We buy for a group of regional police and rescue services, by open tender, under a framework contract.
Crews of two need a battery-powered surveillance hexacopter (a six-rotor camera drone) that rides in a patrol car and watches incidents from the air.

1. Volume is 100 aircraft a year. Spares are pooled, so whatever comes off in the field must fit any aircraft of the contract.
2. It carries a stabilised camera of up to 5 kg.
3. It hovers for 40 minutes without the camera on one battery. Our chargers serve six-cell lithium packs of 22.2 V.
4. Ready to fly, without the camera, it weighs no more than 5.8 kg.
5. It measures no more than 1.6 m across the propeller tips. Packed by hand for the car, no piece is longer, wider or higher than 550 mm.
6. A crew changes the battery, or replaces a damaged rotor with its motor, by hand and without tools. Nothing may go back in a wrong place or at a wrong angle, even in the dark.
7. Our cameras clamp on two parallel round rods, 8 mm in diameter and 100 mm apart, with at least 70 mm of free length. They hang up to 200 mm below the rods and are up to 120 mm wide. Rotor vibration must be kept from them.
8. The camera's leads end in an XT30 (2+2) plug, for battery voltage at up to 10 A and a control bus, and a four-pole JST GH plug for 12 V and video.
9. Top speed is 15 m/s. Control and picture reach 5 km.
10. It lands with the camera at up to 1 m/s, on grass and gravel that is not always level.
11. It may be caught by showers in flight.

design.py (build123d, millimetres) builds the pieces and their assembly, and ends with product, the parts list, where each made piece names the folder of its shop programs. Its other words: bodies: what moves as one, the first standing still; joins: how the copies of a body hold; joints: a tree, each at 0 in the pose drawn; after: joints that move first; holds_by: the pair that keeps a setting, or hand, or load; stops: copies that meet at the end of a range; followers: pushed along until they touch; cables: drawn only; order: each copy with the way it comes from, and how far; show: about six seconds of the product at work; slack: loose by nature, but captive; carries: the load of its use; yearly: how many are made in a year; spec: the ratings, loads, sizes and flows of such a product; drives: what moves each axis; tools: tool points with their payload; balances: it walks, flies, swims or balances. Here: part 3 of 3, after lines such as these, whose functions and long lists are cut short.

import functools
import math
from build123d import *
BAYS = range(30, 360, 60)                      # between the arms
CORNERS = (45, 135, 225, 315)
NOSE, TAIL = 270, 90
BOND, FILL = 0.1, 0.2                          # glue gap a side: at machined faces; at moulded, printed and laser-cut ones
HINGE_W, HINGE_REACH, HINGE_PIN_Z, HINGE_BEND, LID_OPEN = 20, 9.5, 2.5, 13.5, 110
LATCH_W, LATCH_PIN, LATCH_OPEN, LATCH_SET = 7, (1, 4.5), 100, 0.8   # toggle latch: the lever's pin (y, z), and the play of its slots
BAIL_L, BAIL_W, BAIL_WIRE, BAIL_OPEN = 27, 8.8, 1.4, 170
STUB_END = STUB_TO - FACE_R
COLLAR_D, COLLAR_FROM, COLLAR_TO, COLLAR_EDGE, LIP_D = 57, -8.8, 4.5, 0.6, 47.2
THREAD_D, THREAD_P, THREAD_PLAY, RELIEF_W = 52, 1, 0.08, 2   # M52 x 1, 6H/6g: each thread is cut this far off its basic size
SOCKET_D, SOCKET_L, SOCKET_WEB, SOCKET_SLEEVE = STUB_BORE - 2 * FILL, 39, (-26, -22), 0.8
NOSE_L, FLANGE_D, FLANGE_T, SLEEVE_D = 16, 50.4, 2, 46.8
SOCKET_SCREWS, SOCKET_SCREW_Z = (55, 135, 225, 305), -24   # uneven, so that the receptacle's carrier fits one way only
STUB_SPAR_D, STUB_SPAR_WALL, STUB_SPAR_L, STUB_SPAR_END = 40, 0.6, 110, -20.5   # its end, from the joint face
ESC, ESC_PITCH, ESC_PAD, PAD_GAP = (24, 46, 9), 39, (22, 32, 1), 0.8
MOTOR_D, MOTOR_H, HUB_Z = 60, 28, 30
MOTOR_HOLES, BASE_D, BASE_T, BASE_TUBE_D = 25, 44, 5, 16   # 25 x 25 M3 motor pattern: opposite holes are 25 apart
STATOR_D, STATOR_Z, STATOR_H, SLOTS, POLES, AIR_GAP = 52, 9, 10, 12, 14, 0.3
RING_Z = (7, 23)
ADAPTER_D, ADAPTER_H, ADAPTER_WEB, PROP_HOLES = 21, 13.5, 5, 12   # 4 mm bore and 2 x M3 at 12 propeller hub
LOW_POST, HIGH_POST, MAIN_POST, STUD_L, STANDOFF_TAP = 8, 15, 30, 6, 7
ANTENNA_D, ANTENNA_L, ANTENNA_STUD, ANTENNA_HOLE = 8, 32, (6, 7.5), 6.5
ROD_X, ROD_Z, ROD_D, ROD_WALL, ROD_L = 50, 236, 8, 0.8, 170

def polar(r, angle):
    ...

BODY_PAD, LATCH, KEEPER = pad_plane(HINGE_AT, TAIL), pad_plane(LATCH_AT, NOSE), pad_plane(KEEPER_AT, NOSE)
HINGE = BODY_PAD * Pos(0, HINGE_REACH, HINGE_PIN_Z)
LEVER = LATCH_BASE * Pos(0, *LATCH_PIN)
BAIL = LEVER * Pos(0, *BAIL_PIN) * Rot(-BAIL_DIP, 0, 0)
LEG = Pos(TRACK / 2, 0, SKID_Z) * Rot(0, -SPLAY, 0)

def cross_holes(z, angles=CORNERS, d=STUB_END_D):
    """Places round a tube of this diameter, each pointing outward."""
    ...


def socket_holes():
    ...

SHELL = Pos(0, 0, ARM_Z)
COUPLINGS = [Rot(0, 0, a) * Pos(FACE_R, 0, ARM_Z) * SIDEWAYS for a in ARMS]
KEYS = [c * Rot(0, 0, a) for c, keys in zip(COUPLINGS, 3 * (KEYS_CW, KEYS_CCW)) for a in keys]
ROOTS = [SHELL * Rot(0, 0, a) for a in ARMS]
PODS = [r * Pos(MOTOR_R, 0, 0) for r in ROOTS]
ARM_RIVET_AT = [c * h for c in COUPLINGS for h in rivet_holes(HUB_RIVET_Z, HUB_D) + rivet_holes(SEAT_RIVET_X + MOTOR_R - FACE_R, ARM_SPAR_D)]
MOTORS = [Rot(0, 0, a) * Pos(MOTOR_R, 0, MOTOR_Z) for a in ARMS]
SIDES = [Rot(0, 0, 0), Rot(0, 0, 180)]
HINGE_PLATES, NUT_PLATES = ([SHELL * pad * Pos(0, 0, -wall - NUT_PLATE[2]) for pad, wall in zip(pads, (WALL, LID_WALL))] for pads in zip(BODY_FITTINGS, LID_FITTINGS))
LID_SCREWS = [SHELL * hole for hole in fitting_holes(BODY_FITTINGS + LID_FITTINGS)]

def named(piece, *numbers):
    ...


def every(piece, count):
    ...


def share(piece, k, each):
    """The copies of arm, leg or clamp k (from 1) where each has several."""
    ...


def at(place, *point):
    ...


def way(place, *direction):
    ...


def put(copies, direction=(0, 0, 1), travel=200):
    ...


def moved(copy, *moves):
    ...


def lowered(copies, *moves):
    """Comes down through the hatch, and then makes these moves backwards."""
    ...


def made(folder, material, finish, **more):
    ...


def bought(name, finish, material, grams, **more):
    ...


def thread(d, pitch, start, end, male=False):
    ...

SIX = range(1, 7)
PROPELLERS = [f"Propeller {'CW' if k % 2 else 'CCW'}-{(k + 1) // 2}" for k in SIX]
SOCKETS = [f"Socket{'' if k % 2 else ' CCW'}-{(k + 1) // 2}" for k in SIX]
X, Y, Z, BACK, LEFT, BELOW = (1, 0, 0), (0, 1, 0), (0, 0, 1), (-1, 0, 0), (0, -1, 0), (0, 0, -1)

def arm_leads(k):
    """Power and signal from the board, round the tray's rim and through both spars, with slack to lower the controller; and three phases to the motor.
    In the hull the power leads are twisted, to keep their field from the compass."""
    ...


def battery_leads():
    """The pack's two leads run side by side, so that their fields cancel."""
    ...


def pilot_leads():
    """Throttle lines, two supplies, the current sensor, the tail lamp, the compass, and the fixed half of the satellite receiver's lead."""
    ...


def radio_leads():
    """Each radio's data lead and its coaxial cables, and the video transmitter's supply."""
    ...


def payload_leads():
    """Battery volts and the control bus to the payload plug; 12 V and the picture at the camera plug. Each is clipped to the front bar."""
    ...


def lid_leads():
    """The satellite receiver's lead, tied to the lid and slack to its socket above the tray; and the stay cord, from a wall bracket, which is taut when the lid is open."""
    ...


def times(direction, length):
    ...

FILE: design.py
def root_steps(k):
    """The stub's spar with its two ribs goes down the hatch and out into the stub; its socket follows from outside."""
    root = ROOTS[k - 1]
    out, sides, nuts, rivets = way(root, *X), (way(root, *Y), way(root, *LEFT)), share("Press nut", k, 4), share("Root rivet", k, 6)
    steps = [{"put": [f"Stub spar-{k}"]}]
    for n, (rib, side) in enumerate(zip((f"Rib-{k}", f"Counter rib-{k}"), sides)):
        steps += [{"group": rib.lower(), "steps": [{"put": [rib]}, put(nuts[2 * n], Z, 10), put(nuts[2 * n + 1], BELOW, 10)]},
                  put(f"@{rib.lower()}", side, 30), put(rivets[3 * n:3 * n + 3], side, 15)]
    return [{"group": f"root {k}", "steps": steps}, lowered(f"@root {k}", times(out, -121)), put(share("Rib screw", k, 2), BELOW, 20),
            put(SOCKETS[k - 1], out, 50), put(f"Lock ring-{k}", out, 20),
            {"group": f"receptacle {k}", "steps": [{"put": [f"Receptacle carrier-{k}"]}, put(f"Arm receptacle-{k}", out, 20)]}, put(f"@receptacle {k}", out, 40),
            *[put(s, way(COUPLINGS[k - 1] * h, *Z), 20) for s, h in zip(share("Socket screw", k, 4), socket_holes())]]


def arm_steps(k):
    """Spigot, spar and motor seat are joined in a jig, and the arm's fairing slides over them."""
    out, inward = way(PODS[k - 1], *X), way(PODS[k - 1], *BACK)
    motor = [f"Motor {part}-{k}" for part in ("base", "stator", "winding", "bell", "magnets", "shaft")] + share("Motor bearing", k, 2)
    rivets = [put(f"Rivet-{n + 1}", way(ARM_RIVET_AT[n], *Z), 15) for n in range(4 * k - 4, 4 * k)]
    return [
        {"group": f"plug {k}", "steps": [{"put": [f"Plug carrier-{k}"]}, put(f"Arm plug-{k}", inward, 30)]},
        {"group": f"controller {k}", "steps": [{"put": [f"Pod plate-{k}"]}, put(f"Thermal pad-{k}", Z, 20), put(f"Speed controller-{k}", Z, 20),
                                               put(share("Controller screw", k, 2), BELOW, 15)]},
        {"group": f"arm {k}", "steps": [
            {"put": [f"Spigot-{k}"]}, *[put(f"Key pin-{n}", way(KEYS[n - 1], *X), 20) for n in (2 * k - 1, 2 * k)], put(f"Coupling seal-{k}", inward, 20),
            put(f"Collar-{k}", out, 60), put(f"Cuff bush-{k}", out, 50), put(f"Arm spar-{k}", out, 30), put(f"Motor seat-{k}", out, 30), *rivets,
            put(f"@plug {k}", inward, 30), put(f"Arm-{k}", out, 300),
            *[put(s, way(COUPLINGS[k - 1] * h, *Z), 20) for s, h in zip(share("Cuff screw", k, 4), cross_holes(0))],
            *[moved(s, times(side, 12), (0, 0, -30)) for s, side in zip(share("Pod spacer", k, 2), (inward, out))],
            put(motor, Z, 60), put(share("Motor screw", k, 4), BELOW, 40), put(f"@controller {k}", BELOW, 30), put(share("Pod screw", k, 2), BELOW, 40),
            put(f"Prop adapter-{k}", Z, 40), put(share("Adapter screw", k, 2), Z, 30)]},
        put(f"@arm {k}", out, 40)]      # the collar is screwed home as the arm goes in, and comes off again for transport


def leg_steps(k):
    leg = SIDES[k - 1] * LEG
    up, out, fore = way(leg, *Z), way(leg, *X), way(leg, *LEFT)
    inward, aft, ends = way(leg, *BACK), way(leg, *Y), []
    for end, along in ((2 * k - 1, fore), (2 * k, aft)):
        ends += [put(f"End ring-{2 * end - 1}", along, 120), put(f"Skid sleeve-{end}", along, 120), put(f"End ring-{2 * end}", along, 20)]
    return [
        {"group": f"leg {k}", "steps": [{"put": [f"Tee-{k}"]}, put(f"Skid-{k}", fore, 200), put(f"Strut-{k}", up, 40),
                                        put(share("Tee washer", k, 2), out, 15), put(share("Tee screw", k, 2), out, 25),
                                        put(share("Tee washer", k + 2, 2), inward, 15), put(share("Tee nut", k, 2), inward, 15), put(f"Tee pin-{k}", out, 30), *ends,
                                        put(f"Leg bracket-{k}", up, 40), put(share("Pinch screw", k, 2), fore, 25), put(f"Leg pin-{k}", fore, 25)]},
        put(f"@leg {k}", way(SIDES[k - 1], *X), 80), put(share("Floor screw", k, 4))]


def fitting_steps(*numbers):
    return [put(f"Fitting screw-{n}", way(LID_SCREWS[n - 1], *Z), 20) for n in numbers]

CRADLE_STEPS = [
    {"put": ["Hanger-1"]}, put(named("Hanger bush", 1, 2), Y, 20),
    {"group": "front hanger", "steps": [{"put": ["Hanger-2"]}, put(named("Hanger bush", 3, 4), LEFT, 20)]},
    put(every("Rail", 2), Y, 160), put(every("Cradle rod", 2), Y, 150), put("@front hanger", LEFT, 80), put("Cross bar-1", Y, 30), put("Cross bar-2", LEFT, 30),
    put(named("Rail clamp", 1, 4), Y, 60), put(named("Rail clamp", 2, 3), LEFT, 60), put(every("Clamp screw", 4), BELOW, 25),
    put(["Payload plug-1", "Camera plug-1"], LEFT, 20)]

ON_BRACKETS = (("Radio pad-1", 30), ("Receiver-1", 30), ("Radio pad-2", 150), ("Telemetry radio-1", 150), ("Compass-1", NOSE), ("Satellite socket-1", TAIL))

ORDER = [
    {"put": ["Body-1"]}, lowered("Hinge plate-1", times(way(HINGE_PLATES[0], *BELOW), 35)), lowered("Nut plate-1", times(way(NUT_PLATES[0], *BELOW), 35)),
    put("Lamp grommet-1", Y, 20), lowered("Tail lamp-1", (0, -50, 0)), put("Floor plate-1"), put("Belly plate-1", BELOW, 30), put("Lead grommet-1", BELOW, 20),
    *[step for k in SIX for step in root_steps(k)],
    *[lowered(f"Wall bracket-{k}", (*polar(-20, a), 0)) for k, a in zip(SIX, BAYS)],
    put(every("Board standoff", 6)), put(every("Belly screw", 6), BELOW, 25), put(every("Antenna", 4), BELOW, 20), put(every("Antenna nut", 4)),
    {"group": "cradle", "steps": CRADLE_STEPS}, put("@cradle", BELOW, 30), put(named("Floor screw", *range(9, 17))),
    *leg_steps(1), put("Leg tie-1", BACK, 40), *leg_steps(2), *[moved(f"Tie nut-{k}", times(way(s, *X), 6), (0, 20, 0)) for k, s in enumerate(SIDES, 1)],
    *[lowered(copy, (*polar(-20, a), 0)) for copy, a in ON_BRACKETS], put("Video pad-1"), put("Video transmitter-1"),
    put("Power board-1"), put(every("Deck standoff", 4)), put(every("Socket standoff", 2)),
    {"group": "main plug", "steps": [{"put": ["Battery plug-1"]}, put("Current sensor-1", BELOW, 20)]}, put("@main plug"), put(every("Ear screw", 2)),
    put("Autopilot deck-1"), put(every("Deck screw", 4)), put(every("Damper", 4)), put("Autopilot-1"),
    put("Tray-1"), put(every("Tray screw", 12)), put(every("Battery pad", 4)),      # every lead under the tray is plugged in before it
    *[step for k in SIX for step in arm_steps(k)],
    {"group": "pack", "steps": [{"put": ["Battery sole-1"]}, put("Battery-1", Z, 20)]}, put("@pack"),
    {"put": every("Battery strap", 2), "in_place": "threaded"},     # they are laid under the tray before it is fitted and are closed here
    put("Battery socket-1"), put("Gasket-1", Z, 40),
    {"group": "lid", "steps": [{"put": ["Lid-1"]}, put(["Hinge plate-2", "Nut plate-2", *every("Tie mount", 2)], BELOW, 30),
                               put("Satellite pad-1", BELOW, 40), put("Satellite receiver-1", BELOW, 40), put("Keeper-1", way(KEEPER, *Z), 20), *fitting_steps(7, 8)]},
    put("@lid", Z, 50),
    put(["Hinge body leaf-1", "Hinge lid leaf-1"], way(HINGE, *Z), 20),
    {"put": ["Latch base-1", "Latch lever-1", "Latch bail-1"], "path": [times(way(LATCH, *Y), 2.5), times(way(LATCH, *Z), 20)]}, *fitting_steps(*SIX),
    put(PROPELLERS, Z, 30), put(every("Prop cap", 6), Z, 20), put(every("Prop screw", 12), Z, 25)]

# Metal is bonded to metal with toughened epoxy; the fairings are flamed and primed, and bedded in elastic polyurethane, except at the hull's floor.
# Floor plate and belly plate are bonded to that over their whole faces, 0.1 thick, with two-part structural polyurethane (shear modulus 100 MPa, lap shear 12 MPa),
# so that the three bear the legs as one plate
# Pads, dampers, compass, sensor and gasket stick by their own adhesive
JOINS = [
    *[[piece, "Body-1", "glue"] for piece in ("Gasket-1", "Floor plate-1", "Belly plate-1", "Hinge plate-1", "Nut plate-1", *every("Wall bracket", 6))],
    ["Tail lamp-1", "Lamp grommet-1", "press"], ["Lamp grommet-1", "Body-1", "press"],      # the grommet is buttoned in, and the lamp swells it tight
    *[[piece, "Lid-1", "glue"] for piece in ("Satellite pad-1", "Hinge plate-2", "Nut plate-2", *every("Tie mount", 2))], ["Satellite receiver-1", "Satellite pad-1", "glue"],
    *[join for k, socket_k in zip(SIX, SOCKETS) for join in (
        [f"Rib-{k}", "Floor plate-1", "glue"], [f"Counter rib-{k}", "Floor plate-1", "glue"], [socket_k, f"Stub spar-{k}", "glue"], [socket_k, "Body-1", "glue"],
        [f"Arm receptacle-{k}", f"Receptacle carrier-{k}", "glue"], [f"Plug carrier-{k}", f"Spigot-{k}", "glue"], [f"Arm plug-{k}", f"Plug carrier-{k}", "glue"],
        [f"Arm spar-{k}", f"Spigot-{k}", "glue"], [f"Motor seat-{k}", f"Arm spar-{k}", "glue"], [f"Spigot-{k}", f"Cuff bush-{k}", "glue"], [f"Cuff bush-{k}", f"Arm-{k}", "glue"],
        [f"Thermal pad-{k}", f"Pod plate-{k}", "glue"], *[[pin, f"Spigot-{k}", "press"] for pin in share("Key pin", k, 2)],
        *[[nut, f"{rib}-{k}", "press"] for nut, rib in zip(share("Press nut", k, 4), ("Rib", "Rib", "Counter rib", "Counter rib"))])],
    *[[f"Damper-{n}", other, "glue"] for n in range(1, 5) for other in ("Autopilot deck-1", "Autopilot-1")],
    *[[copy, f"Wall bracket-{BAYS.index(a) + 1}", "glue"] for copy, a in ON_BRACKETS if copy not in ("Receiver-1", "Telemetry radio-1")],
    ["Receiver-1", "Radio pad-1", "glue"], ["Telemetry radio-1", "Radio pad-2", "glue"], ["Video pad-1", "Floor plate-1", "glue"], ["Video transmitter-1", "Video pad-1", "glue"],
    ["Current sensor-1", "Battery plug-1", "glue"], *[[pad, "Tray-1", "glue"] for pad in every("Battery pad", 4)],
    ["Battery sole-1", "Battery-1", "glue"],
    *[[f"Battery strap-{n}", "Battery-1", "tie"] for n in (1, 2)],       # closed by hook and loop
    ["Battery plug-1", "Battery socket-1", "press"],                    # plugged in by hand and held by its sprung contacts
    *[join for k in (1, 2) for join in ([f"Strut-{k}", f"Leg bracket-{k}", "clamp"], [f"Strut-{k}", f"Tee-{k}", "clamp"], [f"Skid-{k}", f"Tee-{k}", "clamp"],
                                        [f"Tee pin-{k}", f"Tee-{k}", "press"], [f"Leg pin-{k}", f"Leg bracket-{k}", "press"])],
    *[[f"Skid sleeve-{n}", f"Skid-{(n + 1) // 2}", "press"] for n in range(1, 5)],
    *[[f"End ring-{n}", f"Skid-{(n + 3) // 4}", "glue"] for n in range(1, 9)],
    *[[f"Rail clamp-{n}", f"Rail-{(n + 1) // 2}", "clamp"] for n in range(1, 5)],
    *[[f"Hanger bush-{n}", f"Hanger-{(n + 1) // 2}", "press"] for n in range(1, 5)],     # buttoned in and held by its lips
    *[[f"Hanger bush-{n}", f"Rail-{2 - n % 2}", "press"] for n in range(1, 5)],
    *[[f"{plate}-{n}", f"Cradle rod-{m}", "glue"] for plate in ("Hanger", "Cross bar") for n in (1, 2) for m in (1, 2)],
    ["Payload plug-1", "Cross bar-2", "glue"], ["Camera plug-1", "Cross bar-2", "glue"]]

ALLOY, STRONG, BENDING, LAMINATE = "aluminium 6061-T6", "aluminium 7075-T6", "aluminium 5052-H32", "phenolic laminate"
GLOSS, CARBON, ANODISED = "#f4f0e4 paint", "#17181b plastic", "#17171a anodised aluminium"
MOTOR = "brushless outrunner motor 5210, 12N14P, 450 rpm/V, 22.2 V, 38 A peak"
HINGE_UNIT, LATCH_UNIT = "friction torque hinge 20 x 26, 0.35 N m, with opening stop", "toggle latch 35 mm with wire bail, 5 mm draw, 150 N"


def fastener(name):
    return {"bought": name, "finish": "blackened steel"}


SOCKET_THREADS = [thread(THREAD_D, THREAD_P, (0, 0, 0), (0, 0, STUB_END + 1 + RELIEF_W), True),
                  *[thread(2, 0.4, (*polar(SOCKET_D / 2, a), SOCKET_SCREW_Z), (*polar(STUB_SPAR_D / 2 + BOND, a), SOCKET_SCREW_Z)) for a in SOCKET_SCREWS]]

# Every screw and stud in a tapped hole has a nylon locking patch, which the standard names leave out
PIECES = {
    "Body": made("body", "PA6", GLOSS), "Lid": made("lid", "ASA", GLOSS), "Arm": made("arm", "PC", GLOSS),
    "Gasket": made("gasket", "foam", "#c8c8c0 foam"), "Nut plate": made("nut_plate", ALLOY, "aluminium"), "Hinge plate": made("hinge_plate", ALLOY, "aluminium"),
    "Cuff bush": made("cuff_bush", "PA12", "black plastic"), "Pod plate": made("pod_plate", ALLOY, GLOSS),
    "Floor plate": made("floor_plate", ALLOY, "aluminium"), "Belly plate": made("belly_plate", ALLOY, ANODISED), "Tray": made("tray", ALLOY, ANODISED),
    "Rib": made("rib", BENDING, "aluminium"), "Counter rib": made("counter_rib", BENDING, "aluminium"),
    "Stub spar": made("stub_spar", ALLOY, "aluminium"), "Arm spar": made("arm_spar", ALLOY, "aluminium"),
    "Wall bracket": made("wall_bracket", LAMINATE, CARBON),
    "Autopilot deck": made("autopilot_deck", LAMINATE, CARBON), "Hanger": made("hanger", LAMINATE, CARBON), "Cross bar": made("cross_bar", LAMINATE, CARBON),
    "Power board": made("power_board", "FR4", "#14161a plastic"),
    "Socket": made("socket", ALLOY, ANODISED, threads=SOCKET_THREADS), "Socket CCW": made("socket_ccw", ALLOY, ANODISED, threads=SOCKET_THREADS),
    "Spigot": made("spigot", ALLOY, ANODISED),
    "Collar": made("collar", ALLOY, ANODISED, threads=[thread(THREAD_D, THREAD_P, (0, 0, COLLAR_FROM + RELIEF_W), (0, 0, FLANGE_T - RELIEF_W))]),
    "Plug carrier": made("plug_carrier", "PA12", "black plastic"), "Receptacle carrier": made("receptacle_carrier", "PA12", "black plastic"),
    "Battery sole": made("battery_sole", "PA12", "black plastic"),
    "Motor seat": made("motor_seat", ALLOY, "aluminium"),
    "Prop adapter": made("prop_adapter", ALLOY, "#7a1f33 anodised aluminium"), "Prop cap": made("prop_cap", ALLOY, ANODISED),
    "Leg bracket": made("leg_bracket", ALLOY, ANODISED), "Strut": made("strut", STRONG, ANODISED), "Skid": made("skid", STRONG, ANODISED),
    "Tee": made("tee", "PA12", "black plastic"), "Skid sleeve": made("skid_sleeve", "foam", "black rubber"), "End ring": made("end_ring", ALLOY, "aluminium"),
    "Rail clamp": made("rail_clamp", ALLOY, ANODISED), "Rail": made("rail", ALLOY, ANODISED), "Cradle rod": made("cradle_rod", ALLOY, ANODISED),

    "Motor base": bought(MOTOR, ANODISED, "aluminium", 22, threads=[
        thread(3, 0.5, (*polar(MOTOR_HOLES / 2, c), 0), (*polar(MOTOR_HOLES / 2, c), BASE_T)) for c in CORNERS]),
    "Motor stator": bought(MOTOR, "steel", "steel", 54), "Motor winding": bought(MOTOR, "copper", "copper", 32), "Motor bearing": bought(MOTOR, "steel", "steel", 1.7),
    "Motor bell": bought(MOTOR, ANODISED, "aluminium", 16, threads=[thread(3, 0.5, (0, s * PROP_HOLES / 2, HUB_Z), (0, s * PROP_HOLES / 2, RING_Z[1])) for s in (1, -1)]),
    "Motor magnets": bought(MOTOR, "blackened steel", "steel", 38), "Motor shaft": bought(MOTOR, "steel", "steel", 5),
    "Propeller CW": bought("carbon propeller 15.5 x 5.4 inch, clockwise", CARBON, "carbon fibre", 27),
    "Propeller CCW": bought("carbon propeller 15.5 x 5.4 inch, anticlockwise", CARBON, "carbon fibre", 27),
    "Speed controller": bought("potted brushless speed controller 40 A, 6S 25.2 V, IP67, with current limit", "#23262b plastic", "FR4", 28,
                               threads=[thread(2, 0.4, (0, s * ESC_PITCH / 2, -PAD_GAP), (0, s * ESC_PITCH / 2, 6 - PAD_GAP)) for s in (1, -1)]),
    "Thermal pad": bought("adhesive thermal pad 22 x 32 x 1", "#7f9bb5 rubber", "silicone", 1.8),
    "Video pad": bought("double-sided thermal pad 32 x 30 x 1", "#7f9bb5 rubber", "silicone", 2.4),
    "Pod spacer": bought("nylon spacer 8 x 3.4 x 21", "black plastic", "PA6", 1),
    "Arm receptacle": bought("MPX six-pole receptacle, 35 A a contact", "#2e8b45 plastic", "PA6", 3),
    "Arm plug": bought("MPX six-pole plug, 35 A a contact", "#2e8b45 plastic", "PA6", 3),
    "Battery": bought("lithium polymer battery 6S 22.2 V 20 Ah 444 Wh, 176 x 88 x 72, with 250 A fuse, protection and thermistor", "#2b3f66 plastic", "lithium polymer", 2400),
    "Battery strap": bought("hook-and-loop strap 20 x 400", "black fabric", "fabric", 6, flexible=True),
    "Battery pad": bought("adhesive rubber pad 30 x 8 x 4", "black rubber", "rubber", 1.1),
    "Battery socket": bought("QS8 anti-spark socket, female, 110 A, 300 A peak", "#e0b020 plastic", "PA6", 16),
    "Battery plug": bought("QS8 anti-spark panel plug, male, shrouded, 110 A, 300 A peak", "#e0b020 plastic", "PA6", 18),
    "Current sensor": bought("Hall ring current sensor 250 A, 5 V", "black plastic", "PA6", 4),
    "Autopilot": bought("autopilot with gyroscopes, accelerometers, barometer and two supply inputs, 5 V 2.5 W", "#3a3d42 plastic", "ABS", 34),
    "Satellite receiver": bought("GNSS receiver, 5 V 0.5 W", "black plastic", "ABS", 30),
    "Compass": bought("three-axis compass module, 5 V 0.05 W", "black plastic", "ABS", 2.5),
    "Satellite socket": bought("JST GH six-pole inline socket", "white plastic", "PA6", 1),
    "Receiver": bought("2.4 GHz diversity control receiver, 14 channels, 5 V 0.3 W", "black plastic", "ABS", 12),
    "Telemetry radio": bought("telemetry radio, 5 V 1 W", "#3a3d42 plastic", "ABS", 16),
    "Video transmitter": bought("1080p video transmitter, 12 V 4 W", "aluminium", "aluminium", 38),
    "Antenna": bought("bulkhead stub antenna for its radio's band, M6", "black plastic", "ABS", 4,
                      threads=[thread(ANTENNA_STUD[0], 1, (0, 0, 0), (0, 0, ANTENNA_STUD[1]), True)]),
    "Damper": bought("adhesive foam damper 12 x 12 x 4", "#8a8f96 foam", "foam", 0.2), "Radio pad": bought("double-sided foam pad 22 x 30 x 1", "#8a8f96 foam", "foam", 0.3),
    "Satellite pad": bought("double-sided foam pad 24 x 24 x 3", "#8a8f96 foam", "foam", 0.3),
    "Payload plug": bought("XT30 (2+2) payload socket, 22.2 V 10 A and CAN", "black plastic", "PA6", 2),
    "Camera plug": bought("JST GH four-pole socket, 12 V and video", "black plastic", "PA6", 0.3),
    "Lead grommet": bought("rubber grommet 8 x 11 x 0.6", "black rubber", "rubber", 0.5), "Hanger bush": bought("rubber grommet 9.5 x 14 x 4", "black rubber", "rubber", 1),
    "Lamp grommet": bought("rubber grommet 4.5 x 7 x 1.5", "black rubber", "rubber", 0.2),
    "Hinge body leaf": bought(HINGE_UNIT, "brass", "brass", 3.5), "Hinge lid leaf": bought(HINGE_UNIT, "brass", "brass", 3),
    "Latch base": bought(LATCH_UNIT, "brass", "brass", 1.7), "Latch lever": bought(LATCH_UNIT, "brass", "brass", 1.2), "Latch bail": bought(LATCH_UNIT, "brass", "brass", 0.9),
    "Keeper": bought("hooked latch keeper 17 x 13", "blackened steel", "stainless steel", 2),
    "Board standoff": bought("hexagon standoff M3 x 8, male-female", "aluminium", "aluminium", 0.5, threads=[
        thread(3, 0.5, (0, 0, 0), (0, 0, LOW_POST - 1.5)), thread(3, 0.5, (0, 0, LOW_POST), (0, 0, LOW_POST + STUD_L), True)]),
    "Deck standoff": bought("hexagon standoff M3 x 15, female", "aluminium", "aluminium", 0.6, threads=[thread(3, 0.5, (0, 0, 0), (0, 0, HIGH_POST))]),
    "Socket standoff": bought("hexagon standoff M3 x 30, female", "aluminium", "aluminium", 1.2, threads=[thread(3, 0.5, (0, 0, 0), (0, 0, MAIN_POST))]),
    "Tee pin": bought("spring pin ISO 8752 4 x 24", "blackened steel", "spring steel", 1.5), "Leg pin": bought("spring pin ISO 8752 4 x 20", "blackened steel", "spring steel", 1.2),
    "Press nut": {"bought": "CLINCH M3"}, "Rivet": {"bought": "RIVET 3x1.9", "material": BENDING, "finish": "aluminium"},
    "Root rivet": {"bought": "RIVET 3x2.9", "material": BENDING, "finish": "aluminium"},
    "Leg tie": fastener("ROD M3x125"), "Tie nut": fastener("ISO10511 M3"), "Antenna nut": {"bought": "ISO4035 M6"},
    "Tail lamp": bought("red straw-hat LED 4.8 mm, 20 mA", "#c0281e plastic", "acrylic", 0.15), "Tie mount": bought("cable tie mount 12.5 x 12.5", "white plastic", "PA6", 0.3),
    "Lock ring": {"bought": "ORING 50x1.5"}, "Tee washer": fastener("ISO7089 M3"), "Ear screw": fastener("ISO7380 M3x8"),
    "Key pin": {"bought": "ISO2338 3x6"}, "Coupling seal": {"bought": "ORING 44x1.5"}, "Tee nut": fastener("ISO10511 M3"),
    "Fitting screw": {"bought": "ISO7045 M2x5"}, "Socket screw": {"bought": "ISO7045 M2x10"}, "Cuff screw": {"bought": "TAPPING 2.2x6.5"}, "Controller screw": {"bought": "ISO7045 M2x5"},
    "Tray screw": fastener("ISO7380 M3x6"), "Rib screw": fastener("ISO7380 M3x8"), "Deck screw": fastener("ISO7380 M3x6"),
    "Belly screw": fastener("ISO7380 M3x8"), "Floor screw": fastener("ISO7380 M3x8"),
    "Prop screw": {"bought": "ISO7380 M3x12"}, "Motor screw": fastener("ISO7380 M3x8"), "Pod screw": {"bought": "ISO7380 M3x30"}, "Adapter screw": fastener("ISO4762 M3x10"),
    "Tee screw": fastener("ISO4762 M3x14"), "Pinch screw": fastener("ISO4762 M3x16"), "Clamp screw": fastener("ISO4762 M3x16")}


def spin(turns):
    return {f"rotor {k}": (-1) ** k * 360 * turns for k in SIX}


product = {
    "name": "Surveillance hexacopter",
    "yearly": 100,
    "pieces": PIECES,
    "bodies": {"frame": ["Body-1"],
               **{f"rotor {k}": [f"Motor bell-{k}", f"Motor magnets-{k}", f"Motor shaft-{k}", f"Prop adapter-{k}", *share("Adapter screw", k, 2),
                                 PROPELLERS[k - 1], f"Prop cap-{k}", *share("Prop screw", k, 2)] for k in SIX},
               "lid": ["Lid-1", "Hinge lid leaf-1", "Keeper-1", "Satellite receiver-1", "Satellite pad-1", "Hinge plate-2", "Nut plate-2", *every("Tie mount", 2),
                       *named("Fitting screw", 5, 6, 7, 8)],
               "latch": ["Latch lever-1"], "bail": ["Latch bail-1"]},
    "joins": JOINS,
    "joints": [*[{"name": f"rotor {k}", "type": "hinge", "on": "frame", "moves": f"rotor {k}", "at": at(MOTORS[k - 1], 0, 0, STATOR_Z), "axis": Z} for k in SIX],
               {"name": "latch", "type": "hinge", "on": "frame", "moves": "latch", "at": at(SHELL * LEVER, 0, 0, 0), "axis": way(LATCH, *BACK),
                "range": [0, LATCH_OPEN], "holds_by": ["Latch base-1", "Latch lever-1"]},
               {"name": "bail", "type": "hinge", "on": "latch", "moves": "bail", "at": at(SHELL * BAIL, 0, 0, 0), "axis": way(LATCH, *X), "range": [0, BAIL_OPEN], "slack": True},
               {"name": "lid", "type": "hinge", "on": "frame", "moves": "lid", "at": at(SHELL * HINGE, 0, 0, 0), "axis": way(HINGE, *X),
                "range": [0, LID_OPEN], "after": {"latch": LATCH_OPEN}, "holds_by": ["Hinge body leaf-1", "Hinge lid leaf-1"]}],
    "stops": [{"joint": "lid", "at": LID_OPEN, "between": ["Hinge lid leaf-1", "Hinge body leaf-1"]},      # the stay cord is taut here and takes a push
              {"joint": "latch", "at": LATCH_OPEN, "between": ["Latch lever-1", "Latch base-1"]}],
    # The bail lies by its weight on what is under it; a finger holds it back while the lid is shut
    "followers": [{"joint": "bail", "between": ["Latch bail-1", "Keeper-1", "Lid-1", "Body-1"], "toward": -1}],
    # Direct drive at 0.021 N m an ampere: 21 A rated, 38 A peak. A rotor takes 0.40 N m in loaded hover, and 0.8 for its 3.9 kgf at 8,100 rpm: twice the loaded weight.
    "drives": [{"joint": f"rotor {k}", "by": [f"Motor base-{k}", f"Motor bell-{k}"], "rated": 0.45, "peak": 0.8, "speed": 48600, "brake": False} for k in SIX],
    "tools": [{"on": "Cradle rod-1", "at": [0, 0, ROD_Z], "payload_kg": 5}],
    "balances": True,      # it flies
    "carries": [{"on": every("Cradle rod", 2), "newtons": 49}],
    # Rails:
    #   22.2 V  battery with its own 250 A fuse, 77 A in loaded hover, 228 A at the motors' peak: 8 AWG through the QS8 plug, the only isolator, and the current sensor
    #           each motor: its 40 A controller in the pod, by 14 AWG through an XT60 and two MPX contacts a pole; three 16 AWG phases; no brake, no encoder
    #           payload plug, behind the 10 A fuse F4
    #   12 V    regulator U2, 2 A, behind fuse F2: video transmitter and camera plug
    #   5 V     regulator U1, 2 A, behind fuse F1: autopilot and current sensor; compass, satellite receiver, control receiver and telemetry radio through its ports
    #   5 V     regulator U3, 2 A, behind fuse F3: the autopilot's second input, and the tail lamp
    # Signals: six throttle lines from the autopilot over the power board and a screened lead in each arm; the pack's voltage and current back to the autopilot;
    # CAN from the autopilot to the payload plug.
    # Stop: disarming ends the throttle pulses, and the controllers cut the motors; with the control link lost, the autopilot flies home.
    # Board sockets: 12 V on two-pole JST GH, which no other lead enters; the autopilot's supplies on six and five poles; throttle lines on JST PH; the tail lamp on JST ZH.
    # The open bore of the lead grommet drains the hull and vents the barometer.
    "cables": [*[c for k in SIX for c in arm_leads(k)], *battery_leads(), *pilot_leads(), *radio_leads(), *payload_leads(), *lid_leads()],
    "order": ORDER,
    "show": [{"move": {"latch": LATCH_OPEN}, "seconds": 0.3}, {"move": {"lid": LID_OPEN}, "seconds": 0.8}, {"move": {"lid": 0}, "seconds": 0.7},
             {"move": {"latch": 0}, "seconds": 0.3}, {"light": True, "seconds": 0.2}, {"move": spin(1), "seconds": 1.2, "steady": True},
             {"move": spin(8), "seconds": 2.8, "steady": True}],
    "spec": {"grams": 5800, "volts": 22.2, "watts": 620, "run_hours": 0.67,
             "loads": [{"on": "Motor seat-1", "newtons": 39, "way": Z, "at": at(MOTORS[0], 0, 0, 0)}]},      # a rotor's full thrust
}
